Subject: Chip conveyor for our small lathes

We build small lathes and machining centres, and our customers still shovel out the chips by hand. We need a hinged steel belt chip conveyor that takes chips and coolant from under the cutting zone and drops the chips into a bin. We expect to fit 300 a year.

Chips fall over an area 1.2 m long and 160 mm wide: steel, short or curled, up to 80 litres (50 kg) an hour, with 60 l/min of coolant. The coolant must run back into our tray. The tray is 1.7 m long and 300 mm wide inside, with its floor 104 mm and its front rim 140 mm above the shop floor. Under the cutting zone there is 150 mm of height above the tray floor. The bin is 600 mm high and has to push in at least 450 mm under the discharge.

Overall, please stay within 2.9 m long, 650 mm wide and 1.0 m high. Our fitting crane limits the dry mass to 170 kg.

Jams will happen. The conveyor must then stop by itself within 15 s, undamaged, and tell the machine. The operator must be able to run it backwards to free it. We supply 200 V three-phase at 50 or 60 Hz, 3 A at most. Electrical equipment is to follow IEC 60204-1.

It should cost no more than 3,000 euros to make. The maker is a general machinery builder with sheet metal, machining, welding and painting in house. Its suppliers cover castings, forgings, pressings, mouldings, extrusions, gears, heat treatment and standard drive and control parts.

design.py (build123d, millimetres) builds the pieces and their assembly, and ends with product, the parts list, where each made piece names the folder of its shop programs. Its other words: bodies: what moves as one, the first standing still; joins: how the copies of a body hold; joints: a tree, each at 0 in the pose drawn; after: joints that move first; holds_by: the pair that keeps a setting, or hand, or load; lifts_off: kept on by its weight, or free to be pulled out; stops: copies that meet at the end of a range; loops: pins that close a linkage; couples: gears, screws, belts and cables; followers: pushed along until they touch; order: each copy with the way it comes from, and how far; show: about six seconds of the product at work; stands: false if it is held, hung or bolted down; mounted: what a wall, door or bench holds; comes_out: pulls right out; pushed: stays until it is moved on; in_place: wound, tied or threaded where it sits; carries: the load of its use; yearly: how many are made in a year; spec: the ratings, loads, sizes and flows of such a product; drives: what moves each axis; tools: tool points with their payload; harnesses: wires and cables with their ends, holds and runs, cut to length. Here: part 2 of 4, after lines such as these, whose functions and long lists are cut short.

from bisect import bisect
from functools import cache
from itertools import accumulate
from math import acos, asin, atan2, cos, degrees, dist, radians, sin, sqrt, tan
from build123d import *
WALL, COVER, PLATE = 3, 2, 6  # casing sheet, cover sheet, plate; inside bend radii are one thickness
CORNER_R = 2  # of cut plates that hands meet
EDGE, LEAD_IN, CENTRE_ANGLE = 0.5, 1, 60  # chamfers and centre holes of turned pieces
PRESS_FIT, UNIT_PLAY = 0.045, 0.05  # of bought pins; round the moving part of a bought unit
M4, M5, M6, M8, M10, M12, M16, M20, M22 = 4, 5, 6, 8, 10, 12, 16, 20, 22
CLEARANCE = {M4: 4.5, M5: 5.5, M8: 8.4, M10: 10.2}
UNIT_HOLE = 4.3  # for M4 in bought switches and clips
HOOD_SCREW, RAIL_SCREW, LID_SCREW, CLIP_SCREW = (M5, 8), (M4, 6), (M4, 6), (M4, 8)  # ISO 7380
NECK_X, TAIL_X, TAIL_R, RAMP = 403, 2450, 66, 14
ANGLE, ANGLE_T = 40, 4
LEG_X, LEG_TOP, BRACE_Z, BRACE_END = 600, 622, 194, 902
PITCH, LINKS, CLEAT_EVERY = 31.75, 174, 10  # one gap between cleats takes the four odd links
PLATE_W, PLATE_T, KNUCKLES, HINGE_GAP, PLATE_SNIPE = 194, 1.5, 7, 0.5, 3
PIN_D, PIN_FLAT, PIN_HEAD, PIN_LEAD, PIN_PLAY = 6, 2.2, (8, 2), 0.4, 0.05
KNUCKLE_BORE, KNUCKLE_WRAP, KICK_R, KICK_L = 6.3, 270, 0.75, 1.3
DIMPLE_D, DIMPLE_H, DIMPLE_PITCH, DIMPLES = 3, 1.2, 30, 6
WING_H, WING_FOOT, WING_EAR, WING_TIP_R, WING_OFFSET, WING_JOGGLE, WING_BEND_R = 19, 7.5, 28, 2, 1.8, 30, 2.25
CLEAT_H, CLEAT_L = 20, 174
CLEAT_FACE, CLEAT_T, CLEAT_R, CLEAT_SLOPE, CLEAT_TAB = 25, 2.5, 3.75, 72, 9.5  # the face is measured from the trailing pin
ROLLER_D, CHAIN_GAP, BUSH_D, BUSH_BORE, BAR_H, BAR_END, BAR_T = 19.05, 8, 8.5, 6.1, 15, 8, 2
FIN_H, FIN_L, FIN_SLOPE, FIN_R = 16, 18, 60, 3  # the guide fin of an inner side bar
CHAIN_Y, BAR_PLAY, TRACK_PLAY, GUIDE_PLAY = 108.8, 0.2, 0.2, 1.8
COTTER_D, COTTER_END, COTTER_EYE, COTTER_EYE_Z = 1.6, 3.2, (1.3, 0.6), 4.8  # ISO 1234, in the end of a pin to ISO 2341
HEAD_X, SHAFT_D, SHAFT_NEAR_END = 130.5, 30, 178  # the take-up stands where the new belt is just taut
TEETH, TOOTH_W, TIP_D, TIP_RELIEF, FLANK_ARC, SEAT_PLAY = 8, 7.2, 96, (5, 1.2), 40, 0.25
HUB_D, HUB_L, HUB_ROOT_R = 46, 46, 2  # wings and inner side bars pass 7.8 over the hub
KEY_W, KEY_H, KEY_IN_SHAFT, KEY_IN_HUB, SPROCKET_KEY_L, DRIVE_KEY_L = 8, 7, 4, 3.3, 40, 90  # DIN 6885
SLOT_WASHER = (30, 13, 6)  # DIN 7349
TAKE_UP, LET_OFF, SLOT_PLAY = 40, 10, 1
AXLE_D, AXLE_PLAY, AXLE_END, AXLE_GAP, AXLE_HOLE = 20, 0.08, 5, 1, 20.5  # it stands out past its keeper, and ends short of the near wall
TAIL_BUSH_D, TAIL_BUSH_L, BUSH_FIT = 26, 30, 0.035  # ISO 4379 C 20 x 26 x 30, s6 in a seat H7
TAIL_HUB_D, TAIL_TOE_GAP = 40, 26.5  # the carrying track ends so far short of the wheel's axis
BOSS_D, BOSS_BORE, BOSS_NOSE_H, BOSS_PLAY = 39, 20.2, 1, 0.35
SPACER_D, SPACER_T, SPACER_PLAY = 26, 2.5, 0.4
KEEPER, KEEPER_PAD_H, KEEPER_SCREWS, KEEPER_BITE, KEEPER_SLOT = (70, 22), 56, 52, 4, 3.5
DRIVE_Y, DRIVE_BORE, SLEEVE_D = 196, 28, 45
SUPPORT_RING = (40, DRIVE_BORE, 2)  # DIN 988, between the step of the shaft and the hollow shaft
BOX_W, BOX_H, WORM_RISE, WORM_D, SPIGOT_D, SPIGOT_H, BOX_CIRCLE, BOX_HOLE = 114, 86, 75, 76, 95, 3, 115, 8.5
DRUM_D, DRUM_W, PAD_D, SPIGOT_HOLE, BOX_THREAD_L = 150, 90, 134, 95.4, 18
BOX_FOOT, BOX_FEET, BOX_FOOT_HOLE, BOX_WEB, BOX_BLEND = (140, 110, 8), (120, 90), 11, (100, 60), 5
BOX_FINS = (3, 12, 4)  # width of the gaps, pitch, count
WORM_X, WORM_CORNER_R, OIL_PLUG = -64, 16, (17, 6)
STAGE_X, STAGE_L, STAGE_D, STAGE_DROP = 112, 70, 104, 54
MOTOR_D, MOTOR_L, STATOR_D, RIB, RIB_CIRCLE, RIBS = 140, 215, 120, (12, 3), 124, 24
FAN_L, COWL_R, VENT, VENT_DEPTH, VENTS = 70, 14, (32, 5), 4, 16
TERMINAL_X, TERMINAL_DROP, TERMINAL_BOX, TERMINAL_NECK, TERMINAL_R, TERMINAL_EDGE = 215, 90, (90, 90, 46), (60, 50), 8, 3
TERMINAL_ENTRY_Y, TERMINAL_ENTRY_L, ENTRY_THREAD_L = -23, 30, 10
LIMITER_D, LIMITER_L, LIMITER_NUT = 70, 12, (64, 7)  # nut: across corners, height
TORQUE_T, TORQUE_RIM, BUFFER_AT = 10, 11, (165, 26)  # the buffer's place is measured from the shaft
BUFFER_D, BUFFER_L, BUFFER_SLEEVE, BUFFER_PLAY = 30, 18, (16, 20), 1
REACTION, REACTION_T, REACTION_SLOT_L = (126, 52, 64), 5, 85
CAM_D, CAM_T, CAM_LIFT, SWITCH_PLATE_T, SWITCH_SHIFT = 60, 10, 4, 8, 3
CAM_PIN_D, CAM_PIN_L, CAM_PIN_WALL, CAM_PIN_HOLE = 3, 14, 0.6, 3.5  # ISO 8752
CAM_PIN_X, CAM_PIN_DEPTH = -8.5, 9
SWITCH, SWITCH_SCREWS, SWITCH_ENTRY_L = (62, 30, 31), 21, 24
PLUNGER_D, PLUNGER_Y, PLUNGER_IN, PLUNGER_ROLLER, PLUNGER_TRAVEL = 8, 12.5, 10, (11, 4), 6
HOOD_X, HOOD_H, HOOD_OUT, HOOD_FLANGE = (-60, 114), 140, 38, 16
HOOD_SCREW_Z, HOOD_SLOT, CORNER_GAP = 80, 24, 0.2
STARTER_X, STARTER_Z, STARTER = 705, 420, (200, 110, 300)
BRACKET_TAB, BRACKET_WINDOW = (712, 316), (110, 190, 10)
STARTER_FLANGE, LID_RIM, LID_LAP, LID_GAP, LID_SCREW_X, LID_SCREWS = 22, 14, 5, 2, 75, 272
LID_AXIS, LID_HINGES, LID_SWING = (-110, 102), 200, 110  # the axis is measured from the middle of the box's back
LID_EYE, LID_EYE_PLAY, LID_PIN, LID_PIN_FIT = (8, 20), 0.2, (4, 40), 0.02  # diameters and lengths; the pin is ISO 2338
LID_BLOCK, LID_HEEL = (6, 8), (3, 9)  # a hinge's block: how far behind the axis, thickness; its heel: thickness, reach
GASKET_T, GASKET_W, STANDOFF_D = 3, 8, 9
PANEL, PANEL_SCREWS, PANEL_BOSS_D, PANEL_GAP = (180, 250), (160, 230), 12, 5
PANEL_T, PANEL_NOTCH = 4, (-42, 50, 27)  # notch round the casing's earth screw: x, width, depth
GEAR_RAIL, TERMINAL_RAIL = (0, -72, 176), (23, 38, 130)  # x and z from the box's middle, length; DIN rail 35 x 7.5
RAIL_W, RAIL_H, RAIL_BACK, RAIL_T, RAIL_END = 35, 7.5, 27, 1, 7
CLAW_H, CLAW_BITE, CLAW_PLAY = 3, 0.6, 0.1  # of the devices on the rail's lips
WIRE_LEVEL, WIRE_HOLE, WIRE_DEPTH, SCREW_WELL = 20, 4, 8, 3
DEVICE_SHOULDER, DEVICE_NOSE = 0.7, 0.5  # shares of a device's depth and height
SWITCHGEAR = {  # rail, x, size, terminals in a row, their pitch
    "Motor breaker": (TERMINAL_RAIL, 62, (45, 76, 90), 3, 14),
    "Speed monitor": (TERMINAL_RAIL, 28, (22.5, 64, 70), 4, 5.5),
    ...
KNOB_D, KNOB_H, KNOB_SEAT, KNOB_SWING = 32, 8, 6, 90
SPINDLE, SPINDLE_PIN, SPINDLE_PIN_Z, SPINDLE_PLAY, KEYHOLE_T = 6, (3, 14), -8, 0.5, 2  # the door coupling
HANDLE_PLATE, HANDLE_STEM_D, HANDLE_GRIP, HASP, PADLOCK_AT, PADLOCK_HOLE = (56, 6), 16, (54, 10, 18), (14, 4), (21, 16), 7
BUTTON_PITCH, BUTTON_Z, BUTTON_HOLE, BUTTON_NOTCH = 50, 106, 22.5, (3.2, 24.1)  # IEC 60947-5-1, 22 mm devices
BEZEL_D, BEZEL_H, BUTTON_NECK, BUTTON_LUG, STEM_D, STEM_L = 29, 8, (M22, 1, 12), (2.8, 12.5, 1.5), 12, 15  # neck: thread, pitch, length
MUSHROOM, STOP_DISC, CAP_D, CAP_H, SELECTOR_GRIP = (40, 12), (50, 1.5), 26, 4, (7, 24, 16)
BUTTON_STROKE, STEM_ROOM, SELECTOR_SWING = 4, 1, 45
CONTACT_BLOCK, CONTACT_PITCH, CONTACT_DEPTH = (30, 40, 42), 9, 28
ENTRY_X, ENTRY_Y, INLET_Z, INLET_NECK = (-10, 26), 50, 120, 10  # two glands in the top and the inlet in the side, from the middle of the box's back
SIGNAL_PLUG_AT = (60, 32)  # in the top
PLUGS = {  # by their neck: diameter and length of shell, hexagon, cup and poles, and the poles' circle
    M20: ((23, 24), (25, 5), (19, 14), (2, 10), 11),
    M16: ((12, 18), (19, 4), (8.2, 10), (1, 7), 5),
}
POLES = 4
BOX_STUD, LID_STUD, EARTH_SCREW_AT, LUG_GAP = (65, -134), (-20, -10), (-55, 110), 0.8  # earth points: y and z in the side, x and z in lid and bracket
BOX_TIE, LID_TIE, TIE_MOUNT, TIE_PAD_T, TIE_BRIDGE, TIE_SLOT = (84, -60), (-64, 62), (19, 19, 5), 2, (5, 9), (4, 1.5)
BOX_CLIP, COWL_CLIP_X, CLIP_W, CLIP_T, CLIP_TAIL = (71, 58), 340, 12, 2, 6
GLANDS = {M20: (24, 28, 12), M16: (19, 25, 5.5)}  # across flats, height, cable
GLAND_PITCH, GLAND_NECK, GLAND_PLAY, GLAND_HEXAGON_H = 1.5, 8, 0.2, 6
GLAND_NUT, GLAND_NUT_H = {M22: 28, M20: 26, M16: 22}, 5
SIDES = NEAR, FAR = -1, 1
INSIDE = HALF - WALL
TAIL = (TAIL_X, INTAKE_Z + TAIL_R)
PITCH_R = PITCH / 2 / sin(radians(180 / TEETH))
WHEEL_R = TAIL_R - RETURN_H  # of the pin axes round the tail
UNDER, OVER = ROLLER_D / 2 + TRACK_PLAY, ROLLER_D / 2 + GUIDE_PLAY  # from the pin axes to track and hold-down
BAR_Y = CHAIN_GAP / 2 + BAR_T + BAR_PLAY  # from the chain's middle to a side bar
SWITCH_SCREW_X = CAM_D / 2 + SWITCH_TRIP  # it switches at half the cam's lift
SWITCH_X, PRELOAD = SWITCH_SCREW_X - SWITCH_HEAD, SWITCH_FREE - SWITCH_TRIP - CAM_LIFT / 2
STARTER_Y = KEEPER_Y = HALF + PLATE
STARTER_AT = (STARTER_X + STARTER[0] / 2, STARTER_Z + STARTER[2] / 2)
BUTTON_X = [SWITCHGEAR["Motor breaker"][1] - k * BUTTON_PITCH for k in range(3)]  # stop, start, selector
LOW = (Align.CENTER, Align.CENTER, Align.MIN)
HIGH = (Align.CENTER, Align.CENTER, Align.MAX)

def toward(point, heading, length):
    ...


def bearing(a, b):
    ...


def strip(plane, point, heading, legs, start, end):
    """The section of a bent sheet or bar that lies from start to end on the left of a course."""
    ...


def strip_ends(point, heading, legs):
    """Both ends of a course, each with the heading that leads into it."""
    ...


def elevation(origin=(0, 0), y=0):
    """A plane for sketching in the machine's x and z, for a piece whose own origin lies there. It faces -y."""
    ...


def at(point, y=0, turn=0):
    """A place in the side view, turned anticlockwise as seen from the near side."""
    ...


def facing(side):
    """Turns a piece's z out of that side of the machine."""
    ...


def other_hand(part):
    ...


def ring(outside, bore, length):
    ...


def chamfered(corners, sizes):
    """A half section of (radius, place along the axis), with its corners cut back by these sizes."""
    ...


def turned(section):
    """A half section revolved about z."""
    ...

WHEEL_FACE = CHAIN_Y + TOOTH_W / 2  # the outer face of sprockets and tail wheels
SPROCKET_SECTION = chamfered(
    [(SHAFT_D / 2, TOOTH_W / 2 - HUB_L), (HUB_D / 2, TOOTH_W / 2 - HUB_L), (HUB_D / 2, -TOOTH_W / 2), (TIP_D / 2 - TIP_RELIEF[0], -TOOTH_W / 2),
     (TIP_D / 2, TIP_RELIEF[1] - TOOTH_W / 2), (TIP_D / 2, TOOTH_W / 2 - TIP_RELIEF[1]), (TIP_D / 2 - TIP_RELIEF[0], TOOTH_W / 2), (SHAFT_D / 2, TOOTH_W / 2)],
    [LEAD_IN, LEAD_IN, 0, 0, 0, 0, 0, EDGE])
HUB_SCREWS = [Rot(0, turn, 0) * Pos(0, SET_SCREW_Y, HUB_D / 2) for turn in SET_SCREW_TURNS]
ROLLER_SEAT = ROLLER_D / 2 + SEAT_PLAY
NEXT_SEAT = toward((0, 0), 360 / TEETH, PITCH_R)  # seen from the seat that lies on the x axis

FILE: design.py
def make_sprocket():
    """Each flank is the arc that a roller follows about its seated neighbour. The hub points to -y"""
    root = bearing(NEXT_SEAT, (PITCH_R, 0))
    flank = [toward(NEXT_SEAT, root + swing, PITCH - ROLLER_SEAT) for swing in (0, FLANK_ARC / 2, FLANK_ARC)]
    with BuildSketch() as gap:
        with BuildLine():
            ThreePointArc(*flank)
            mirror(about=Plane.XZ)
            ThreePointArc(flank[0], (PITCH_R - ROLLER_SEAT, 0), (flank[0][0], -flank[0][1]))
            Line(flank[2], (flank[2][0], -flank[2][1]))
        make_face()
    with BuildPart() as sprocket:
        with BuildSketch() as section:
            Polygon(*SPROCKET_SECTION, align=None)
            fillet(section.vertices().sort_by_distance((HUB_D / 2, -TOOTH_W / 2))[0], HUB_ROOT_R)
        revolve(axis=Axis.Y)
        with BuildSketch(Plane.XZ):
            with PolarLocations(0, TEETH, 180 / TEETH):
                add(gap.sketch)
            Rectangle(KEY_W, SHAFT_D / 2 + KEY_IN_HUB, align=(Align.CENTER, Align.MIN))  # keyed hub 30, DIN 6885
        extrude(amount=HUB_L, both=True, mode=Mode.SUBTRACT)
        with Locations(HUB_SCREWS):
            Hole(M6 / 2, HUB_D / 2)
    return sprocket.part


def make_support_ring():
    return ring(*SUPPORT_RING)


def make_key(length):
    with BuildPart() as key:
        with BuildSketch():
            SlotOverall(length, KEY_W, rotation=90)
        extrude(amount=KEY_H)
    return key.part


# ---------------------------------------------------------------- tail
AXLE_ENDS = (AXLE_GAP - INSIDE, KEEPER_Y + KEEPER_SLOT + AXLE_END)
KEEPER_AT = (TAIL_X, TAIL[1] - AXLE_D / 2 + KEEPER_BITE - KEEPER[1] / 2)
TREAD_R, TAIL_SEAT_R = WHEEL_R - UNDER, (TAIL_BUSH_D - BUSH_FIT) / 2
BOSS_L, SPACER_L = INSIDE - WHEEL_FACE - BOSS_PLAY, 2 * (WHEEL_FACE - TAIL_BUSH_L) - SPACER_PLAY
WHEEL_SECTION = chamfered([(TAIL_SEAT_R, -TAIL_BUSH_L), (TAIL_HUB_D / 2, -TAIL_BUSH_L), (TAIL_HUB_D / 2, -TOOTH_W), (TREAD_R, -TOOTH_W), (TREAD_R, 0),
                           (TAIL_SEAT_R, 0)], [LEAD_IN, EDGE, 0, LEAD_IN, LEAD_IN, EDGE])
BOSS_SECTION = chamfered([(BOSS_BORE / 2, 0), (BOSS_D / 2, 0), (BOSS_D / 2, BOSS_L - BOSS_NOSE_H), (SPACER_D / 2, BOSS_L - BOSS_NOSE_H),
                          (SPACER_D / 2, BOSS_L), (BOSS_BORE / 2, BOSS_L)], [EDGE, EDGE, EDGE, 0, 0, EDGE])


def make_tail_axle():
    """It goes in through the far wall and ends in the near boss. The keeper stands in its slot, so that it neither turns nor walks."""
    with BuildPart() as axle:
        with BuildSketch(elevation(y=AXLE_ENDS[1])):
            Circle((AXLE_D - AXLE_PLAY) / 2)
        extrude(amount=AXLE_ENDS[1] - AXLE_ENDS[0])
        chamfer(axle.edges().filter_by(GeomType.CIRCLE), LEAD_IN)
        with Locations((0, KEEPER_Y, KEEPER_BITE - AXLE_D / 2)):
            Box(AXLE_D, KEEPER_SLOT, AXLE_D, align=(Align.CENTER, Align.MIN, Align.MAX), mode=Mode.SUBTRACT)
    return axle.part


def make_tail_wheel():
    """A plain guide disc. Its tread runs between the chain's plates and carries the rollers round."""
    return turned(WHEEL_SECTION)


def make_tail_bush():
    """As pressed in, when its bore has closed from E6 to H8. The coolant lubricates it; its ends bear on boss and spacer."""
    with BuildPart() as bush:
        add(ring(TAIL_BUSH_D, AXLE_D, TAIL_BUSH_L))
        chamfer(bush.edges().filter_by(GeomType.CIRCLE), EDGE)
    return bush.part


def make_tail_boss():
    """Welded inside each wall. A mandrel through both keeps them in line while the sides are joined."""
    return turned(BOSS_SECTION)


def make_tail_spacer():
    """Keeps both wheels at their bosses, and chips off the axle."""
    return ring(SPACER_D, SPACER_D - 2 * SPACER_T, SPACER_L)


def make_keeper_pad():
    """Welded on the far wall, for the threads of the keeper's screws."""
    with BuildPart() as pad:
        with BuildSketch(elevation(TAIL)):
            with Locations(TAIL):
                RectangleRounded(KEEPER[0], KEEPER_PAD_H, CORNER_R)
                Circle(AXLE_HOLE / 2, mode=Mode.SUBTRACT)
            with Locations(KEEPER_AT), GridLocations(KEEPER_SCREWS, 0, 2, 1):
                Circle(M5 / 2, mode=Mode.SUBTRACT)
        extrude(amount=-PLATE)
    return pad.part


def make_axle_keeper():
    with BuildPart() as keeper:
        with BuildSketch(Plane.XZ):
            RectangleRounded(*KEEPER, CORNER_R)
            with GridLocations(KEEPER_SCREWS, 0, 2, 1):
                Circle(CLEARANCE[M5] / 2, mode=Mode.SUBTRACT)
        extrude(amount=-WALL)
    return keeper.part


# ---------------------------------------------------------------- belt
# A link's origin is on its trailing pin; x points to its leading pin and z to the carrying side.
@cache
def make_cleat_plate():
    """The plain hinge plate. Each tab is kicked up right at the plate's edge, so that it needs no relief, and curled round a pin in the middle plane.

    The leading edge, which a jam against a cleat lifts, has a knuckle beside each wing.
    """
    kick, curl = KICK_R + PLATE_T / 2, (KNUCKLE_BORE + PLATE_T) / 2
    rise = degrees(acos(kick / sqrt((kick + curl) ** 2 + KICK_L ** 2)) - atan2(KICK_L, kick + curl))
    root, step = (kick + curl) * sin(radians(rise)) + KICK_L * cos(radians(rise)), PLATE_W / KNUCKLES
    tabs = [(PITCH * (1 - k % 2), (k + 0.5) * step - PLATE_W / 2) for k in range(KNUCKLES)]
    with BuildPart() as plate:
        with BuildSketch() as outline, Locations((PITCH / 2, 0)):
            Rectangle(PITCH - 2 * root, PLATE_W)
            chamfer(outline.vertices().group_by(Axis.X)[0], PLATE_SNIPE)  # clears the eyes of the next link's wings
        extrude(amount=PLATE_T / 2, both=True)
        for pin, y in tabs:
            way = 1 if pin else -1
            legs = [(kick, way * rise), KICK_L, (curl, -way * KNUCKLE_WRAP)]
            extrude(strip(elevation(y=y), (pin - way * root, 0), 90 - way * 90, legs, -PLATE_T / 2, PLATE_T / 2), (step - HINGE_GAP) / 2, both=True)
    return plate.part


def make_hinge_plate():
    """Dimples keep wet chips from sticking."""
    with BuildPart() as plate:
        add(make_cleat_plate())
        for z, mode in ((PLATE_T / 2, Mode.ADD), (-PLATE_T / 2, Mode.SUBTRACT)):
            with Locations((PITCH / 2, 0, z)), GridLocations(0, DIMPLE_PITCH, 1, DIMPLES):
                Cone(DIMPLE_D / 2 + DIMPLE_H, DIMPLE_D / 2, DIMPLE_H, align=LOW, mode=mode)
    return plate.part


@cache
def make_wing_left():
    """The trailing half steps outward, to lap over the next wing. In a jam its eyes hand a cleat's load to the pins."""
    bend = WING_BEND_R + PLATE_T / 2
    slope = (WING_OFFSET - 2 * bend * (1 - cos(radians(WING_JOGGLE)))) / sin(radians(WING_JOGGLE))
    flat = PITCH / 2 + WING_H - bend * sin(radians(WING_JOGGLE)) - slope * cos(radians(WING_JOGGLE)) / 2
    legs = [flat, (bend, -WING_JOGGLE), slope, (bend, WING_JOGGLE), flat]
    with BuildPart() as wing:
        extrude(strip(Plane.XY, (-WING_H, WING_OFFSET + PLATE_T / 2), 0, legs, -PLATE_T / 2, PLATE_T / 2), 2 * WING_H, both=True)
        with BuildSketch(Plane.XZ) as outline:
            with BuildLine():
                Line((PITCH / 2, WING_H), (0, WING_H))
                ear = CenterArc((0, 0), WING_H, 90, WING_EAR)
                eye = CenterArc((0, 0), WING_FOOT, 90 + WING_EAR, 180 - WING_EAR)
                Line(ear @ 1, eye @ 0)
                Line((0, -WING_FOOT), (PITCH / 2, -WING_FOOT))
                mirror(about=Plane.YZ.offset(PITCH / 2))
            make_face()
            levels = outline.vertices().group_by(Axis.Y)
            fillet(levels[-2] + levels[-3], WING_TIP_R)
            with Locations((0, 0), (PITCH, 0)):
                Circle(KNUCKLE_BORE / 2, mode=Mode.SUBTRACT)
        extrude(amount=WING_H, both=True, mode=Mode.INTERSECT)
    return wing.part


def make_wing_right():
    return other_hand(make_wing_left())


def make_cleat():
    """An upright face and a sloping back, which close to a box with the plate. Their tabs pass under the skirts' lips to the wings."""
    outer, slope = CLEAT_R + CLEAT_T, radians(CLEAT_SLOPE)
    face = CLEAT_H - PLATE_T / 2 - outer
    back = (face + CLEAT_R * cos(slope)) / sin(slope)
    course = (CLEAT_FACE, PLATE_T / 2), 90, [face, (outer, 90 + CLEAT_SLOPE), back]
    toe, heel = strip_ends(*course)
    with BuildPart() as cleat:
        extrude(strip(Plane.XZ, *course, 0, CLEAT_T), CLEAT_L / 2, both=True)
        extrude(strip(Plane.XZ, *toe, [CLEAT_TAB], 0, CLEAT_T), PLATE_W / 2, both=True)
        extrude(strip(Plane.XZ, *heel, [CLEAT_TAB], -CLEAT_T, 0), PLATE_W / 2 + WING_OFFSET, both=True)
    return cleat.part


def make_roller_link():
    """A roller block: two plates, two bushes and two free rollers, as one solid"""
    with BuildPart() as link:
        with BuildSketch(elevation(y=-CHAIN_GAP / 2), elevation(y=CHAIN_GAP / 2 + BAR_T)), Locations((PITCH / 2, 0)):
            SlotOverall(PITCH + 2 * BAR_END, BAR_H)
        extrude(amount=BAR_T)
        with Locations([Pos(x, 0, 0) * facing(FAR) for x in (0, PITCH)]):
            Cylinder(ROLLER_D / 2, CHAIN_GAP - 2 * BAR_PLAY)
            Cylinder(BUSH_D / 2, CHAIN_GAP)
            Hole(BUSH_BORE / 2)
    return link.part


def side_bar(flat):
    with BuildSketch() as hole:
        Circle(BUSH_BORE / 2)
        if flat:
            with Locations((0, flat)):
                Rectangle(BAR_H, BAR_H, align=(Align.CENTER, Align.MIN), mode=Mode.SUBTRACT)
    with BuildPart() as bar:
        with BuildSketch(Plane.XZ), Locations((PITCH / 2, 0)):
            SlotOverall(PITCH + 2 * BAR_END, BAR_H)
            with GridLocations(PITCH, 0, 2, 1):
                add(hole.sketch, mode=Mode.SUBTRACT)
        extrude(amount=BAR_T / 2, both=True)
    return bar.part


def make_inner_side_bar():
    """Its hardened fin runs beside the edges of hold-down and return track, and keeps the ends of the pins off the walls."""
    with BuildPart() as bar:
        add(side_bar(None))
        with BuildSketch(Plane.XZ), Locations((PITCH / 2, BAR_H / 2)):
            Trapezoid(FIN_L + 2 * (FIN_H - BAR_H / 2) / tan(radians(FIN_SLOPE)), FIN_H - BAR_H / 2, FIN_SLOPE, align=(Align.CENTER, Align.MIN))
        extrude(amount=BAR_T / 2, both=True)
        fillet(bar.edges().filter_by(Axis.Y).filter_by_position(Axis.Z, BAR_H / 2, FIN_H).filter_by_position(Axis.X, 0, PITCH), FIN_R)
    return bar.part


def make_outer_side_bar():
    """Its D-holes keep the pins from turning."""
    return side_bar(PIN_FLAT + PIN_PLAY)


PIN_SHOULDER = CHAIN_Y + BAR_Y  # the outer side bar stops here, so that staking can't pinch the roller link
PIN_GRIP = PIN_SHOULDER + BAR_T
PIN_HARD = PIN_SHOULDER + BAR_T / 2  # the hard skin runs through knuckles, bushes and the chains' planes of shear
COTTER_Y = PIN_GRIP + COTTER_D / 2 + PIN_PLAY


def flatted_pin(reach, pointed=True):
    with BuildPart() as pin:
        Cylinder(PIN_D / 2, 2 * reach, rotation=(90, 0, 0))
        if pointed:
            chamfer(pin.edges().filter_by(GeomType.CIRCLE), PIN_LEAD)
        with Locations([(0, side * (PIN_SHOULDER + PIN_D), PIN_FLAT) for side in SIDES]):
            Box(PIN_D, 2 * PIN_D, PIN_D, align=LOW, mode=Mode.SUBTRACT)
    return pin.part


def make_cross_pin():
    """Its ends are staked over the outer side bars, where the closing link has split pins"""
    with BuildPart() as pin:
        add(flatted_pin(PIN_GRIP, pointed=False))
        with Locations([Pos(0, side * PIN_GRIP, 0) * facing(side) for side in SIDES]):
            Cylinder(PIN_HEAD[0] / 2, PIN_HEAD[1], align=LOW)
        ends = pin.edges().group_by(Axis.Y)
        chamfer(ends[0] + ends[-1], LEAD_IN)
    return pin.part


def make_closing_pin():
    """It can't turn in the D-holes of the outer side bars, so that its split pins need no washers."""
    with BuildPart() as pin:
        add(flatted_pin(COTTER_Y + COTTER_END))
        with Locations([(0, side * COTTER_Y) for side in SIDES]):
            Hole(COTTER_D / 2)
    return pin.part


def make_split_pin():
    """With its legs opened."""
    with BuildPart() as pin:
        Cylinder(COTTER_D / 2 - PIN_PLAY, PIN_D + 2 * EDGE)
        with Locations((0, 0, COTTER_EYE_Z)):
            Torus(*COTTER_EYE, rotation=(90, 0, 0))
        with Locations((0, 0, -PIN_D / 2 - 2 * PIN_PLAY)):
            Box(PIN_D, COTTER_D, COTTER_D / 2, align=HIGH)
    return pin.part


# ---------------------------------------------------------------- drive
BOX_THREADS = [toward((0, 0), turn, BOX_CIRCLE / 2) for turn in range(0, 360, 45)]
BOX_SCREWS, SWITCH_PLATE_SCREWS = BOX_THREADS[1::2], BOX_THREADS[2::4]
MOTOR_Z = WORM_RISE - STAGE_DROP
TERMINAL_Z = MOTOR_Z - TERMINAL_DROP
TERMINAL_ENTRY = at((TERMINAL_X + TERMINAL_BOX[0] / 2, TERMINAL_Z), TERMINAL_ENTRY_Y, -90)
COWL_CLIP_AT = at((COWL_CLIP_X, MOTOR_Z), MOTOR_D / 2, -90) * facing(FAR)


def make_gearmotor():
    """About the middle of the hollow shaft: worm box, helical stage, finned motor, fan cowl and terminal box."""
    motor_x, (fin_gap, fin_pitch, fins) = STAGE_X + STAGE_L, BOX_FINS
    with BuildPart() as case:
        Cylinder(DRUM_D / 2, DRUM_W, rotation=(90, 0, 0))
        fillet(case.edges().filter_by(GeomType.CIRCLE), BOX_BLEND)
        with Locations((0, 0, -BOX_H)):
            Box(*BOX_FOOT, align=LOW)
            Box(*BOX_WEB, BOX_H, align=LOW)
            with GridLocations(*BOX_FEET, 2, 2):
                Hole(BOX_FOOT_HOLE / 2, BOX_FOOT[2])
        Cylinder(PAD_D / 2, BOX_W, rotation=(90, 0, 0))
        Cylinder(SPIGOT_D / 2, BOX_W + 2 * SPIGOT_H, rotation=(90, 0, 0))
        with BuildSketch(Plane.YZ.offset(WORM_X)), Locations((0, WORM_RISE)):
            RectangleRounded(WORM_D, WORM_D, WORM_CORNER_R)
        extrude(amount=STAGE_X - WORM_X)
        with Locations((0, 0, WORM_RISE + WORM_D / 2)), GridLocations(0, fin_pitch, 1, fins):
            Box(BOX_WEB[0], fin_gap, 2 * fin_gap, mode=Mode.SUBTRACT)
        with Locations((DRUM_D / 2, 0, WORM_RISE + WORM_D / 2), at((-BOX_WEB[0] / 2, -PAD_D / 2), turn=90)):  # breather and drain plug
            add(hexagon(*OIL_PLUG))
        with BuildSketch(Plane.YZ.offset(STAGE_X)), Locations((0, WORM_RISE - STAGE_DROP / 2)):
            SlotCenterToCenter(STAGE_DROP, STAGE_D, rotation=90)
        extrude(amount=STAGE_L)
        with BuildSketch(Plane.YZ.offset(motor_x)), Locations((0, MOTOR_Z)):
            Circle(STATOR_D / 2)
            with PolarLocations(RIB_CIRCLE / 2, RIBS):
                Rectangle(*RIB)
        extrude(amount=MOTOR_L - FAN_L)
        with BuildSketch(Plane.YZ.offset(motor_x + MOTOR_L)), Locations((0, MOTOR_Z)):
            Circle(MOTOR_D / 2)
        extrude(amount=-FAN_L)
        fillet(case.edges().group_by(Axis.X)[-1], COWL_R)
        with BuildSketch(Plane.YZ.offset(motor_x + MOTOR_L)), Locations((0, MOTOR_Z)), PolarLocations(MOTOR_D / 4, VENTS):
            SlotOverall(*VENT)
        extrude(amount=-VENT_DEPTH, mode=Mode.SUBTRACT)
        with BuildSketch(Plane.XY.offset(TERMINAL_Z)), Locations((TERMINAL_X, 0)):
            RectangleRounded(*TERMINAL_BOX[:2], TERMINAL_R)
        extrude(amount=TERMINAL_BOX[2] / 2, both=True)
        chamfer(case.edges().group_by(Axis.Z)[0], TERMINAL_EDGE)
        with Locations((TERMINAL_X, 0, TERMINAL_Z)):
            Box(*TERMINAL_NECK, TERMINAL_BOX[2], align=LOW)
        with Locations(TERMINAL_ENTRY):
            Hole(M20 / 2, TERMINAL_ENTRY_L)  # for the gland
        with Locations(COWL_CLIP_AT):
            Hole(M4 / 2, CLIP_SCREW[1])
        with Locations([at(screw, side * BOX_W / 2) * facing(side) for screw in BOX_THREADS for side in SIDES]):
            Hole(M8 / 2, BOX_THREAD_L)
        Cylinder(SLEEVE_D / 2 + UNIT_PLAY, 2 * BOX_W, rotation=(90, 0, 0), mode=Mode.SUBTRACT)
    return case.part


def make_gearmotor_output():
    """The hollow shaft, with the limiter's disc springs and setting nut on its outer end."""
    half = BOX_W / 2 + SPIGOT_H
    with BuildPart() as output:
        with BuildSketch(elevation(y=half + LIMITER_L)):
            Circle(SLEEVE_D / 2)
        extrude(amount=2 * half + LIMITER_L)
        with BuildSketch(elevation(y=half + EDGE)):
            Circle(LIMITER_D / 2)
        extrude(amount=EDGE + LIMITER_NUT[1] - LIMITER_L)
        with BuildSketch(elevation(y=half + LIMITER_L)):
            RegularPolygon(LIMITER_NUT[0] / 2, 6)
        extrude(amount=LIMITER_NUT[1])
        with BuildSketch(Plane.XZ):
            Circle(DRIVE_BORE / 2)
            Rectangle(KEY_W, DRIVE_BORE / 2 + KEY_IN_HUB, align=(Align.CENTER, Align.MIN))
        extrude(amount=BOX_W, both=True, mode=Mode.SUBTRACT)
        with Locations(Pos(0, -half, 0) * facing(NEAR)):
            CounterSinkHole(DRIVE_BORE / 2, DRIVE_BORE / 2 + LEAD_IN, KEY_W, 90)
    return output.part


def make_torque_plate():
    """The torque arm. Worm box 075 side face: spigot 95, M8 on a circle of 115."""
    hub, eye, heading = BOX_CIRCLE / 2 + TORQUE_RIM, BUFFER_D / 2, bearing((0, 0), BUFFER_AT)
    swing = degrees(acos((hub - eye) / dist((0, 0), BUFFER_AT)))
    with BuildPart() as plate:
        with BuildSketch(Plane.XZ):
            with BuildLine():
                large = CenterArc((0, 0), hub, heading + swing, 360 - 2 * swing)
                small = CenterArc(BUFFER_AT, eye, heading - swing, 2 * swing)
                Line(large @ 1, small @ 0)
                Line(small @ 1, large @ 0)
            make_face()
            for places, d in (([(0, 0)], SPIGOT_HOLE), (BOX_SCREWS, BOX_HOLE), ([BUFFER_AT], M10)):
                with Locations(places):
                    Circle(d / 2, mode=Mode.SUBTRACT)
        extrude(amount=TORQUE_T)
    return plate.part


def make_torque_buffer():
    """Two steel sleeves with rubber bonded between them, as one solid"""
    with BuildPart() as buffer:
        Cylinder(BUFFER_D / 2, BUFFER_L)
        Cylinder(BUFFER_SLEEVE[0] / 2, BUFFER_SLEEVE[1])
        Hole(CLEARANCE[M10] / 2)
    return buffer.part


def make_reaction_bracket():
    """Welded on the far wall. The buffer rides in its slot, so that the gearmotor floats on the shaft and follows the take-up."""
    (length, out, height), bend = REACTION, (2 * REACTION_T, -90)
    legs = [out - bend[0], bend, length - 2 * bend[0], bend, out - bend[0]]
    with BuildPart() as bracket:
        extrude(strip(Plane.XY, (-length / 2, 0), 90, legs, -REACTION_T, 0), height / 2, both=True)
        with BuildSketch(elevation(y=out)):
            SlotOverall(REACTION_SLOT_L, BUFFER_D + BUFFER_PLAY)
        extrude(amount=REACTION_T, mode=Mode.SUBTRACT)
    return bracket.part


def make_cam():
    """An eccentric end washer: it keeps the gearmotor on the shaft and works the motion switch once a turn."""
    with BuildPart() as cam:
        Cylinder(CAM_D / 2, CAM_T, align=LOW)
        chamfer(cam.edges().filter_by(GeomType.CIRCLE), EDGE)
        with Locations((CAM_LIFT / 2, 0)):
            Hole(CLEARANCE[M8] / 2)
            with Locations((CAM_PIN_X, 0)):
                Hole(CAM_PIN_HOLE / 2)
    return cam.part


def make_cam_pin():
    """Drives the cam, so that reversing can't work the end bolt loose."""
    with BuildPart() as pin:
        Cylinder((CAM_PIN_D + PRESS_FIT) / 2, CAM_PIN_L)
        chamfer(pin.edges().filter_by(GeomType.CIRCLE), CAM_PIN_WALL / 2)
        Hole(CAM_PIN_D / 2 - CAM_PIN_WALL)
        Box(CAM_PIN_D, CAM_PIN_WALL / 2, CAM_PIN_L, align=(Align.MIN, Align.CENTER, Align.CENTER), mode=Mode.SUBTRACT)
    return pin.part


SWITCH_ENTRY = at((SWITCH_X + SWITCH[0], 0), SWITCH[1] / 2, -90)
SWITCH_SCREW_AT = [(SWITCH_SCREW_X, z) for z in (-SWITCH_SCREWS / 2, SWITCH_SCREWS / 2)]
HOOD_SCREW_AT = [(sum(HOOD_X) / 2, z) for z in (-HOOD_SCREW_Z, HOOD_SCREW_Z)]


def make_switch_plate():
    """It slides on the reducer's spigot and is clamped through slots, which sets the switch to the cam."""
    with BuildPart() as plate:
        with BuildSketch(Plane.XZ):
            with Locations((sum(HOOD_X) / 2, 0)):
                RectangleRounded(HOOD_X[1] - HOOD_X[0], HOOD_H + 2 * HOOD_FLANGE, CORNER_R)
            for places, d in (([(0, 0)], SPIGOT_HOLE), (SWITCH_PLATE_SCREWS, M8 + SLOT_PLAY)):
                with Locations(places):
                    SlotCenterToCenter(2 * SWITCH_SHIFT, d, mode=Mode.SUBTRACT)
            for places, d in ((SWITCH_SCREW_AT, M4), (HOOD_SCREW_AT, M5)):
                with Locations(places):
                    Circle(d / 2, mode=Mode.SUBTRACT)
        extrude(amount=-SWITCH_PLATE_T)
    return plate.part


def make_motion_switch():
    """EN 50047 body, drawn from the shaft's axis on the switch plate's face."""
    with BuildPart() as switch:
        with Locations((SWITCH_X, 0)):
            Box(*SWITCH, align=(Align.MIN, Align.MIN, Align.CENTER))
        with Locations(at((SWITCH_X, 0), PLUNGER_Y, 90)):
            Hole(PLUNGER_D / 2 + UNIT_PLAY, PLUNGER_IN + PLUNGER_TRAVEL - PRELOAD)
        with Locations([at(screw) * facing(FAR) for screw in SWITCH_SCREW_AT]):
            Hole(UNIT_HOLE / 2)
        with Locations(SWITCH_ENTRY):
            Hole(M16 / 2, SWITCH_ENTRY_L)  # for the gland
    return switch.part


def make_switch_plunger():
    """The plunger and its roller, as one solid"""
    (d, width), (x, z) = PLUNGER_ROLLER, toward((0, 0), SHAFT_TURN, -CAM_LIFT / 2)
    roller_x = x + sqrt(((CAM_D + d) / 2) ** 2 - z ** 2)
    with BuildPart() as plunger:
        with BuildSketch(Plane.YZ.offset(SWITCH_X + PLUNGER_IN)):
            Circle(PLUNGER_D / 2)
        extrude(amount=roller_x - width / 2 - SWITCH_X - PLUNGER_IN)
        with Locations((roller_x, 0)):
            Cylinder(d / 2, width, rotation=(90, 0, 0))
    return plunger.part


def tray(length, height, depth, flange):
    """A floor on y = 0 with four sides folded toward +y, and open corners. The upper and lower side end in an outward flange."""
    bend = 2 * COVER
    side, flanged = [depth - bend], [depth - 2 * bend, (COVER, -90), flange - COVER]
    with BuildPart() as piece:
        Box(length - 2 * bend, COVER, height - 2 * bend, align=(Align.CENTER, Align.MIN, Align.CENTER))
        for turn, reach, span, legs in ((0, length, height, side), (90, height, length, flanged), (180, length, height, side), (270, height, length, flanged)):
            plane = Plane(Rot(0, turn, 0))
            extrude(strip(plane, (reach / 2 - bend, 0), 0, [(bend, 90)], 0, COVER), span / 2 - bend, both=True)
            extrude(strip(plane, (reach / 2, bend), 90, legs, 0, COVER), span / 2 - COVER - CORNER_GAP, both=True)
    return piece.part


def make_drive_hood():
    middle = sum(HOOD_X) / 2
    with BuildPart() as hood:
        add(tray(HOOD_X[1] - HOOD_X[0], HOOD_H, HOOD_OUT, HOOD_FLANGE))
        with Locations([at((x - middle, z), HOOD_OUT) * facing(FAR) for x, z in HOOD_SCREW_AT]):
            Hole(CLEARANCE[M5] / 2, COVER)
        with BuildSketch(Plane.YZ.offset(HOOD_X[1] - middle)), Locations((HOOD_OUT, 0)):
            SlotCenterToCenter(SWITCH[1], HOOD_SLOT)  # slips over the switch's gland
        extrude(amount=-COVER, mode=Mode.SUBTRACT)
    return hood.part


# ---------------------------------------------------------------- starter
PANEL_SCREW_AT = [(x * PANEL_SCREWS[0] / 2, z * PANEL_SCREWS[1] / 2) for x in (-1, 1) for z in (-1, 1)]


def make_starter_bracket():
    """Lies on the far wall and reaches down the far leg."""
    left, right, top = LEG_X + ANGLE, STARTER_X + STARTER[0], STARTER_Z + STARTER[2]
    with BuildPart() as bracket:
        with BuildSketch(elevation(STARTER_AT)):
            Polygon((left, BRACKET_TAB[1]), BRACKET_TAB, (BRACKET_TAB[0], STARTER_Z), (right, STARTER_Z), (right, top), (STARTER_X, top),
                    (STARTER_X, LEG_TOP), (left, LEG_TOP - STARTER_X + left), align=None)
            with Locations(STARTER_AT):
                RectangleRounded(*BRACKET_WINDOW, mode=Mode.SUBTRACT)
                with Locations(*PANEL_SCREW_AT, EARTH_SCREW_AT):
                    Circle(M5 / 2, mode=Mode.SUBTRACT)
        extrude(amount=PLATE)
    return bracket.part


MOTOR_ENTRY, SIGNAL_ENTRY = (at((x, STARTER[2] / 2), ENTRY_Y) for x in ENTRY_X)
INLET_ENTRY = at((STARTER[0] / 2, INLET_Z), ENTRY_Y, -90)
PLUG_ENTRY = Pos(*SIGNAL_PLUG_AT, STARTER[2] / 2)
BOX_STUD_AT = at((STARTER[0] / 2, BOX_STUD[1]), BOX_STUD[0], 90)
BOX_CLIP_AT = at((-STARTER[0] / 2, BOX_CLIP[1]), BOX_CLIP[0], 90) * Rot(0, 0, -90)
LID_Y, LID_HINGE_Z = STARTER[1] + LID_GAP + COVER, (-LID_HINGES / 2, LID_HINGES / 2)
LID_SCREW_AT = [(LID_SCREW_X, z) for z in (-LID_SCREWS / 2, LID_SCREWS / 2)]


def closed_tray(length, height, depth):
    """A floor on y = 0 with a seamless rim toward +y."""
    with BuildPart() as piece:
        for inset, mode in ((0, Mode.ADD), (COVER, Mode.SUBTRACT)):
            with BuildSketch(elevation(y=depth)):
                RectangleRounded(length - 2 * inset, height - 2 * inset, 2 * COVER - inset)
            extrude(amount=depth - inset, mode=mode)
    return piece.part


def make_starter_box():
    """A stock IP66 enclosure, pierced to order. The lid hangs on two hinges and comes tight on two tapped bosses, with the gasket squeezed."""
    (length, depth, height), (eye_d, eye_l), (behind, thick) = STARTER, LID_EYE, LID_BLOCK
    with BuildPart() as box:
        add(closed_tray(length, height, depth))
        with BuildSketch(elevation(y=depth)):
            RectangleRounded(length, height, 2 * COVER)
            Rectangle(length - 2 * COVER, height - 2 * STARTER_FLANGE, mode=Mode.SUBTRACT)
        extrude(amount=COVER)
        with BuildSketch(*(Plane.XY.offset(z) for z in LID_HINGE_Z)), Locations(LID_AXIS):
            Circle(eye_d / 2)
            Rectangle(eye_d, behind, align=(Align.CENTER, Align.MAX))
            with Locations((-eye_d / 2, -behind)):
                Rectangle((eye_d - length) / 2 - LID_AXIS[0], thick, align=(Align.MIN, Align.MAX))
            Circle((LID_PIN[0] - LID_PIN_FIT) / 2, mode=Mode.SUBTRACT)
        extrude(amount=LID_PIN[1] / 2, both=True)
        with Locations([(*LID_AXIS, z) for z in LID_HINGE_Z]):
            Box(2 * behind, 2 * behind, eye_l + 2 * LID_EYE_PLAY, mode=Mode.SUBTRACT)
        with Locations([at(screw, depth) * facing(FAR) for screw in LID_SCREW_AT]):
            Cylinder(STANDOFF_D / 2, LID_GAP, align=LOW)
            Hole(M4 / 2, COVER)
        with Locations(facing(NEAR)):
            with Locations(PANEL_SCREW_AT):
                Cylinder(PANEL_BOSS_D / 2, COVER + PANEL_GAP, align=HIGH)
            with Locations(*PANEL_SCREW_AT, EARTH_SCREW_AT):
                Hole(CLEARANCE[M5] / 2, COVER + PANEL_GAP)
        for place, d in ((MOTOR_ENTRY, M20 + GLAND_PLAY), (INLET_ENTRY, M20 + GLAND_PLAY), (SIGNAL_ENTRY, M16 + GLAND_PLAY),
                         (PLUG_ENTRY, M16 + GLAND_PLAY), (BOX_STUD_AT, M5), (BOX_CLIP_AT, M4)):
            with Locations(place):
                Hole(d / 2, COVER)
    return box.part


def make_starter_lid():
    """It is turned about z to face the box, so that its x runs against the box's. Wide open, the heels of its hinges meet their blocks."""
    (rail, breaker_x), (eye_d, eye_l), (heel, reach) = SWITCHGEAR["Motor breaker"][:2], LID_EYE, LID_HEEL
    axis, rim = (-LID_AXIS[0], LID_Y - LID_AXIS[1]), STARTER[0] / 2 + LID_LAP
    with BuildPart() as lid:
        add(closed_tray(STARTER[0] + 2 * LID_LAP, STARTER[2] + 2 * LID_LAP, LID_RIM))
        with BuildSketch(*(Plane.XY.offset(z) for z in LID_HINGE_Z)):
            with Locations((rim, LID_RIM)):
                Rectangle(axis[0] - rim, LID_RIM - axis[1] + eye_d / 2, align=(Align.MIN, Align.MAX))
            with Locations(Location(axis, -LID_SWING)):
                Circle(eye_d / 2)
                Polygon((0, -eye_d / 2), (eye_d / 2 + heel, 0), (eye_d / 2 + heel, reach), (eye_d / 2, reach), (eye_d / 2, heel), (0, 0), align=None)
                Circle((LID_PIN[0] + LID_EYE_PLAY) / 2, mode=Mode.SUBTRACT)
        extrude(amount=eye_l / 2, both=True)
        with BuildSketch(Plane.XZ):
            with Locations([(-x, z) for x, z in LID_SCREW_AT]):
                Circle(CLEARANCE[M4] / 2)
            with Locations(*((-x, BUTTON_Z) for x in BUTTON_X), (-breaker_x, rail[1])):
                Circle(BUTTON_HOLE / 2)
                Rectangle(BUTTON_NOTCH[0], BUTTON_NOTCH[1] - BUTTON_HOLE / 2, align=(Align.CENTER, Align.MIN))
            with Locations((-LID_STUD[0], LID_STUD[1])):
                Circle(M5 / 2)
        extrude(amount=-COVER, mode=Mode.SUBTRACT)
    return lid.part


def make_lid_gasket():
    """The box's rim sinks into the foam by a third."""
    with BuildPart() as gasket:
        with BuildSketch(Plane.XZ):
            for inset, mode in ((0, Mode.ADD), (GASKET_W, Mode.SUBTRACT)):
                RectangleRounded(STARTER[0] + COVER - 2 * inset, STARTER[2] + COVER - 2 * inset, COVER, mode=mode)
        extrude(amount=GASKET_T)
    return gasket.part


RAIL_SCREW_AT = [(x + end * (length / 2 - RAIL_END), z) for x, z, length in (GEAR_RAIL, TERMINAL_RAIL) for end in (-1, 1)]


def make_starter_panel():
    with BuildPart() as panel:
        with BuildSketch(Plane.XZ):
            RectangleRounded(*PANEL, CORNER_R)
            with Locations((PANEL_NOTCH[0], PANEL[1] / 2)):
                RectangleRounded(PANEL_NOTCH[1], 2 * PANEL_NOTCH[2], PANEL_T, mode=Mode.SUBTRACT)
            with Locations(PANEL_SCREW_AT):
                Circle(CLEARANCE[M5] / 2, mode=Mode.SUBTRACT)
            with Locations(RAIL_SCREW_AT):
                Circle(M4 / 2, mode=Mode.SUBTRACT)
        extrude(amount=PANEL_T)
    return panel.part

def make_din_rail(length):
    with BuildPart() as rail:
        with BuildSketch(Plane.YZ):
            Polygon((0, 0), (0, RAIL_BACK / 2), (RAIL_H - RAIL_T, RAIL_BACK / 2), (RAIL_H - RAIL_T, RAIL_W / 2), (RAIL_H, RAIL_W / 2),
                    (RAIL_H, RAIL_BACK / 2 - RAIL_T), (RAIL_T, RAIL_BACK / 2 - RAIL_T), (RAIL_T, 0), align=None)
        extrude(amount=length / 2, both=True)
        mirror(about=Plane.XY)
        with Locations(facing(FAR)), GridLocations(length - 2 * RAIL_END, 0, 2, 1):
            Hole(CLEARANCE[M4] / 2)
    return rail.part


def make_rail_device(name):
    """Switchgear that snaps over the rail's lips, with a row of screw terminals on each shoulder."""
    (width, depth, height), poles, pitch = SWITCHGEAR[name][2:]
    with BuildPart() as device:
        with BuildSketch(Plane.YZ):
            with Locations((-CLAW_H, 0)):
                Rectangle(DEVICE_SHOULDER * depth + CLAW_H, height, align=(Align.MIN, Align.CENTER))
                Rectangle(depth + CLAW_H, DEVICE_NOSE * height, align=(Align.MIN, Align.CENTER))
            Rectangle(RAIL_T + CLAW_PLAY, RAIL_W + 2 * CLAW_PLAY, align=(Align.MAX, Align.CENTER), mode=Mode.SUBTRACT)
            Rectangle(CLAW_H, RAIL_W - 2 * CLAW_BITE, align=(Align.MAX, Align.CENTER), mode=Mode.SUBTRACT)
        extrude(amount=width / 2, both=True)
        with Locations(Pos(0, DEVICE_SHOULDER * depth, 0) * facing(FAR)), GridLocations(pitch, (1 + DEVICE_NOSE) * height / 2, poles, 2):
            Hole(WIRE_HOLE / 2, SCREW_WELL)
        with Locations([(0, WIRE_LEVEL, end * height / 2) for end in (-1, 1)]), GridLocations(pitch, 0, poles, 1):
            Hole(WIRE_HOLE / 2, WIRE_DEPTH)
    return device.part


BREAKER_DEPTH = SWITCHGEAR["Motor breaker"][2][1]
RAIL_Y = COVER + PANEL_GAP + PANEL_T + RAIL_H  # from the box's back


def make_motor_breaker():
    with BuildPart() as breaker:
        add(make_rail_device("Motor breaker"))
        with Locations(Pos(0, BREAKER_DEPTH, 0) * facing(FAR)):
            Hole(KNOB_D / 2 + UNIT_PLAY, KNOB_SEAT + 2 * UNIT_PLAY)
    return breaker.part


def make_breaker_knob():
    """With the square spindle and cross pin of the door coupling; the lid's face is z = 0."""
    reach = LID_Y - RAIL_Y - BREAKER_DEPTH + KNOB_SEAT
    with BuildPart() as knob:
        with Locations((0, 0, -reach)):
            Cylinder(KNOB_D / 2, KNOB_H, align=LOW)
            Box(SPINDLE, SPINDLE, reach, align=LOW)
        with Locations((0, 0, SPINDLE_PIN_Z)):
            Cylinder(SPINDLE_PIN[0] / 2, SPINDLE_PIN[1], rotation=(0, 90, 0))
    return knob.part


def make_handle_plate():
    """The spindle's pin passes its keyhole only at OFF, so that the lid stays on while the switch is on. Its hasp takes a padlock."""
    (size, thick), (neck, _, length) = HANDLE_PLATE, BUTTON_NECK
    with BuildPart() as plate:
        with BuildSketch():
            RectangleRounded(size, size, 2 * CORNER_R)
        extrude(amount=thick)
        Cylinder(neck / 2, length, align=HIGH)
        Box(*BUTTON_LUG, align=(Align.CENTER, Align.MAX, Align.MAX))
        with BuildSketch(elevation(y=HANDLE_GRIP[1] / 2 + SPINDLE_PLAY)):
            with Locations((PADLOCK_AT[0], thick)):
                Rectangle(HASP[0], HANDLE_GRIP[2], align=(Align.CENTER, Align.MIN))
            with Locations(PADLOCK_AT):
                Circle(PADLOCK_HOLE / 2, mode=Mode.SUBTRACT)
        extrude(amount=-HASP[1])
        Hole(HANDLE_STEM_D / 2 + UNIT_PLAY, length - KEYHOLE_T)
        with BuildSketch():
            Circle(SPINDLE / sqrt(2) + SPINDLE_PLAY)
            Rectangle(SPINDLE_PIN[1] + 2 * SPINDLE_PLAY, SPINDLE_PIN[0] + 2 * SPINDLE_PLAY)
        extrude(amount=-length, mode=Mode.SUBTRACT)
    return plate.part


def make_switch_handle():
    """The main switch. At OFF, as drawn, its padlock hole is in line with the hasp's."""
    seat = HANDLE_PLATE[1] + 2 * UNIT_PLAY
    with BuildPart() as handle:
        with Locations((0, 0, seat)):
            Cylinder(CAP_D / 2, CAP_H, align=LOW)
            Box(*HANDLE_GRIP, align=LOW)
            Cylinder(HANDLE_STEM_D / 2, HANDLE_PLATE[1] + BUTTON_NECK[2] - KEYHOLE_T, align=HIGH)
        fillet(handle.edges().group_by(Axis.Z)[-1], CORNER_R)
        with Locations(at(PADLOCK_AT) * facing(FAR)):
            Hole(PADLOCK_HOLE / 2)
        with BuildSketch(Plane.XY.offset(2 * SPINDLE_PLAY)):
            Circle(SPINDLE / sqrt(2) + SPINDLE_PLAY)  # it swings onto the spindle with the lid, and turns it by the cross pin
            Rectangle(HANDLE_STEM_D + LEAD_IN, SPINDLE_PIN[0] + 2 * SPINDLE_PLAY)
        extrude(amount=-BUTTON_NECK[2], mode=Mode.SUBTRACT)
    return handle.part


def make_button_base():
    """Bezel, threaded neck and locating lug of a 22 mm device; the lid's face is z = 0."""
    with BuildPart() as base:
        Cylinder(BEZEL_D / 2, BEZEL_H, align=LOW)
        Cylinder(BUTTON_NECK[0] / 2, BUTTON_NECK[2], align=HIGH)
        Box(*BUTTON_LUG, align=(Align.CENTER, Align.MAX, Align.MAX))
        with Locations((0, 0, BEZEL_H)):
            Hole(STEM_D / 2 + UNIT_PLAY, STEM_L + STEM_ROOM)
    return base.part


def make_stop_switch():
    """With the yellow disc behind its mushroom."""
    with BuildPart() as switch:
        add(make_button_base())
        add(ring(STOP_DISC[0], BUTTON_NECK[0], STOP_DISC[1]))
    return switch.part


def make_contact_block():
    """With the collar that clamps the device to the lid. The wires enter from below."""
    with BuildPart() as block:
        with Locations((0, 0, -COVER)):
            Box(*CONTACT_BLOCK, align=HIGH)
            Hole(BUTTON_NECK[0] / 2, BUTTON_NECK[2])
        with Locations(Pos(0, CONTACT_BLOCK[1] / 2, -CONTACT_DEPTH) * facing(FAR)), GridLocations(CONTACT_PITCH, 0, 3, 1):
            Hole(WIRE_HOLE / 2, WIRE_DEPTH)
    return block.part


def make_push_button(d, height):
    with BuildPart() as button:
        with Locations((0, 0, BEZEL_H + BUTTON_STROKE)):
            Cylinder(d / 2, height, align=LOW)
            Cylinder(STEM_D / 2, STEM_L, align=HIGH)
        fillet(button.edges().group_by(Axis.Z)[-1], height / 2)
    return button.part


def make_selector_knob():
    with BuildPart() as knob:
        with Locations((0, 0, BEZEL_H + 2 * UNIT_PLAY)):
            Cylinder(CAP_D / 2, CAP_H, align=LOW)
            Box(*SELECTOR_GRIP, align=LOW)
            Cylinder(STEM_D / 2, STEM_L, align=HIGH)
        fillet(knob.edges().group_by(Axis.Z)[-1], CORNER_R)
    return knob.part


def make_gland(size):
    flats, height, cable = GLANDS[size]
    with BuildPart() as gland:
        Cylinder(flats / 2 - EDGE, height, align=LOW)
        fillet(gland.edges().group_by(Axis.Z)[-1], GLAND_HEXAGON_H / 2)
        with Locations((0, 0, 0), (0, 0, (height - GLAND_HEXAGON_H) / 2)):
            add(hexagon(flats, GLAND_HEXAGON_H))
        Cylinder(size / 2, GLAND_NECK, align=HIGH)
        Hole(cable / 2)
    return gland.part


def make_gland_nut(size):
    with BuildPart() as nut:
        add(hexagon(GLAND_NUT[size], GLAND_NUT_H))
        Hole(size / 2)
    return nut.part


def make_panel_plug(neck):
    """M23 for three phases and earth, M12 for the signal. Their leads are potted in."""
    (d, length), collar, (cup, depth), (pole_d, pole_l), circle = PLUGS[neck]
    with BuildPart() as plug:
        add(hexagon(*collar))
        Cylinder(d / 2, length, align=LOW)
        Cylinder(neck / 2, INLET_NECK, align=HIGH)
        with Locations((0, 0, length)):
            Hole(cup / 2, depth)
        with Locations((0, 0, length - depth)), PolarLocations(circle / 2, POLES):
            Cylinder(pole_d / 2, pole_l, align=LOW)
    return plug.part


def clip_eye(size):
    """Where the cable of that gland lies in its clip, from the clip's screw; z runs along the cable."""
    radius = GLANDS[size][2] / 2 + CLIP_T
    return Pos(radius + CLIP_TAIL, 0, radius) * facing(FAR)


def make_cable_clip(size):
    eye = clip_eye(size).position
    with BuildPart() as clip:
        with BuildSketch():
            Circle(CLIP_W / 2)
            Rectangle(eye.X, CLIP_W, align=(Align.MIN, Align.CENTER))
            Circle(UNIT_HOLE / 2, mode=Mode.SUBTRACT)
        extrude(amount=CLIP_T)
        with Locations(clip_eye(size)):
            Cylinder(eye.Z, CLIP_W)
            Hole(GLANDS[size][2] / 2)
    return clip.part


def make_tie_mount():
    """The wires lie along y, and the tie passes under the bridge."""
    length, width, height = TIE_MOUNT
    with BuildPart() as mount:
        with BuildSketch():
            RectangleRounded(length, width, CORNER_R)
        extrude(amount=TIE_PAD_T)
        Box(*TIE_BRIDGE, height, align=LOW)
        with Locations((0, 0, TIE_PAD_T)):
            Box(TIE_BRIDGE[0], *TIE_SLOT, align=LOW, mode=Mode.SUBTRACT)
    return mount.part


def make_stud(d, length):
    with BuildPart() as stud:
        Cylinder(d / 2, length, align=LOW)
        chamfer(stud.edges().sort_by(Axis.Z)[-1], EDGE)
    return stud.part


# ---------------------------------------------------------------- standard parts
HEXAGON = {M4: (7, 2.8, 3.2), M5: (8, 3.5, 4.7), M8: (13, 5.3, 6.8), M10: (16, 6.4, 8.4), M12: (18, 7.5, 10.8)}  # across flats, head, nut
WASHER = {M8: (16, 8.4, 1.6), M12: (24, 13, 2.5)}
NUT_COLLAR = {M4: (6.6, 5), M5: (7.5, 6.2)}  # of nylon-insert nuts: diameter, height of the whole nut
NUT_FLANGE, THIN_NUT_H = (26, 1.8, 12), 4  # of an M12 flange nut: diameter, thickness, height of the whole nut; of a thin M8 nut
BUTTON = {M4: (7.6, 2.2, 2.5), M5: (9.5, 2.75, 3), M8: (14, 4.4, 5)}  # head, height, socket
BUTTON_RIM, BUTTON_SOCKET_SHARE = 0.4, 0.7
CAP_HEAD, SOCKET, SOCKET_DEPTH = 7, 3, 2.3  # M4 cap screws and M6 set screws take the same key
ANCHOR_WASHER, RIVET_HEAD = 30, (0.875, 0.45, 0.6)  # a rivet head's two radii and its height, in diameters


def hexagon(flats, height):
    with BuildPart() as piece:
        Cylinder(flats / sqrt(3), height, align=LOW)
        chamfer(piece.edges().filter_by(GeomType.CIRCLE), flats / 15)
        with BuildSketch():
            RegularPolygon(flats / 2, 6, major_radius=False)
        extrude(amount=height, mode=Mode.INTERSECT)
    return piece.part


@cache
def make_bolt(d, length):
    with BuildPart() as bolt:
        add(hexagon(*HEXAGON[d][:2]))
        Cylinder(d / 2, length, align=HIGH)
    return bolt.part


@cache
def make_nut(d, height=None):
    with BuildPart() as nut:
        add(hexagon(HEXAGON[d][0], height or HEXAGON[d][2]))
        Hole(d / 2)
    return nut.part


def make_locking_nut(d):
    collar, height = NUT_COLLAR[d]
    with BuildPart() as nut:
        Cylinder(collar / 2, height, align=LOW)
        chamfer(nut.edges().sort_by(Axis.Z)[-1], EDGE)
        add(make_nut(d))
        Hole(d / 2)
    return nut.part


def make_clamp_nut():
    flange, thick, height = NUT_FLANGE
    with BuildPart() as nut:
        Cylinder(flange / 2, thick, align=LOW)
        add(make_nut(M12, height))
        Hole(M12 / 2)
    return nut.part


@cache
def make_washer(d):
    return ring(*WASHER[d])


def make_slot_washer():
    """Bridges the slot in a pillow block's foot."""
    return ring(*SLOT_WASHER)


@cache
def make_button_screw(d, length):
    head, height, socket = BUTTON[d]
    with BuildPart() as screw:
        Cylinder(head / 2, height, align=LOW)
        fillet(screw.edges().group_by(Axis.Z)[-1], height - BUTTON_RIM)
        Cylinder(d / 2, length, align=HIGH)
        with BuildSketch(Plane.XY.offset(height)):
            RegularPolygon(socket / 2, 6, major_radius=False)
        extrude(amount=-BUTTON_SOCKET_SHARE * height, mode=Mode.SUBTRACT)
    return screw.part


@cache
def make_socket_screw(d, length, head=0):
    """A cap screw, or without a head a set screw."""
    with BuildPart() as screw:
        Cylinder(d / 2, length, align=HIGH)
        if head:
            Cylinder(head / 2, d, align=LOW)
        with BuildSketch(Plane.XY.offset(d if head else 0)):
            RegularPolygon(SOCKET / 2, 6, major_radius=False)
        extrude(amount=-SOCKET_DEPTH, mode=Mode.SUBTRACT)
    return screw.part


def make_dowel(d, length):
    with BuildPart() as dowel:
        Cylinder(d / 2, length, align=LOW)
        chamfer(dowel.edges().filter_by(GeomType.CIRCLE), PIN_LEAD)
    return dowel.part
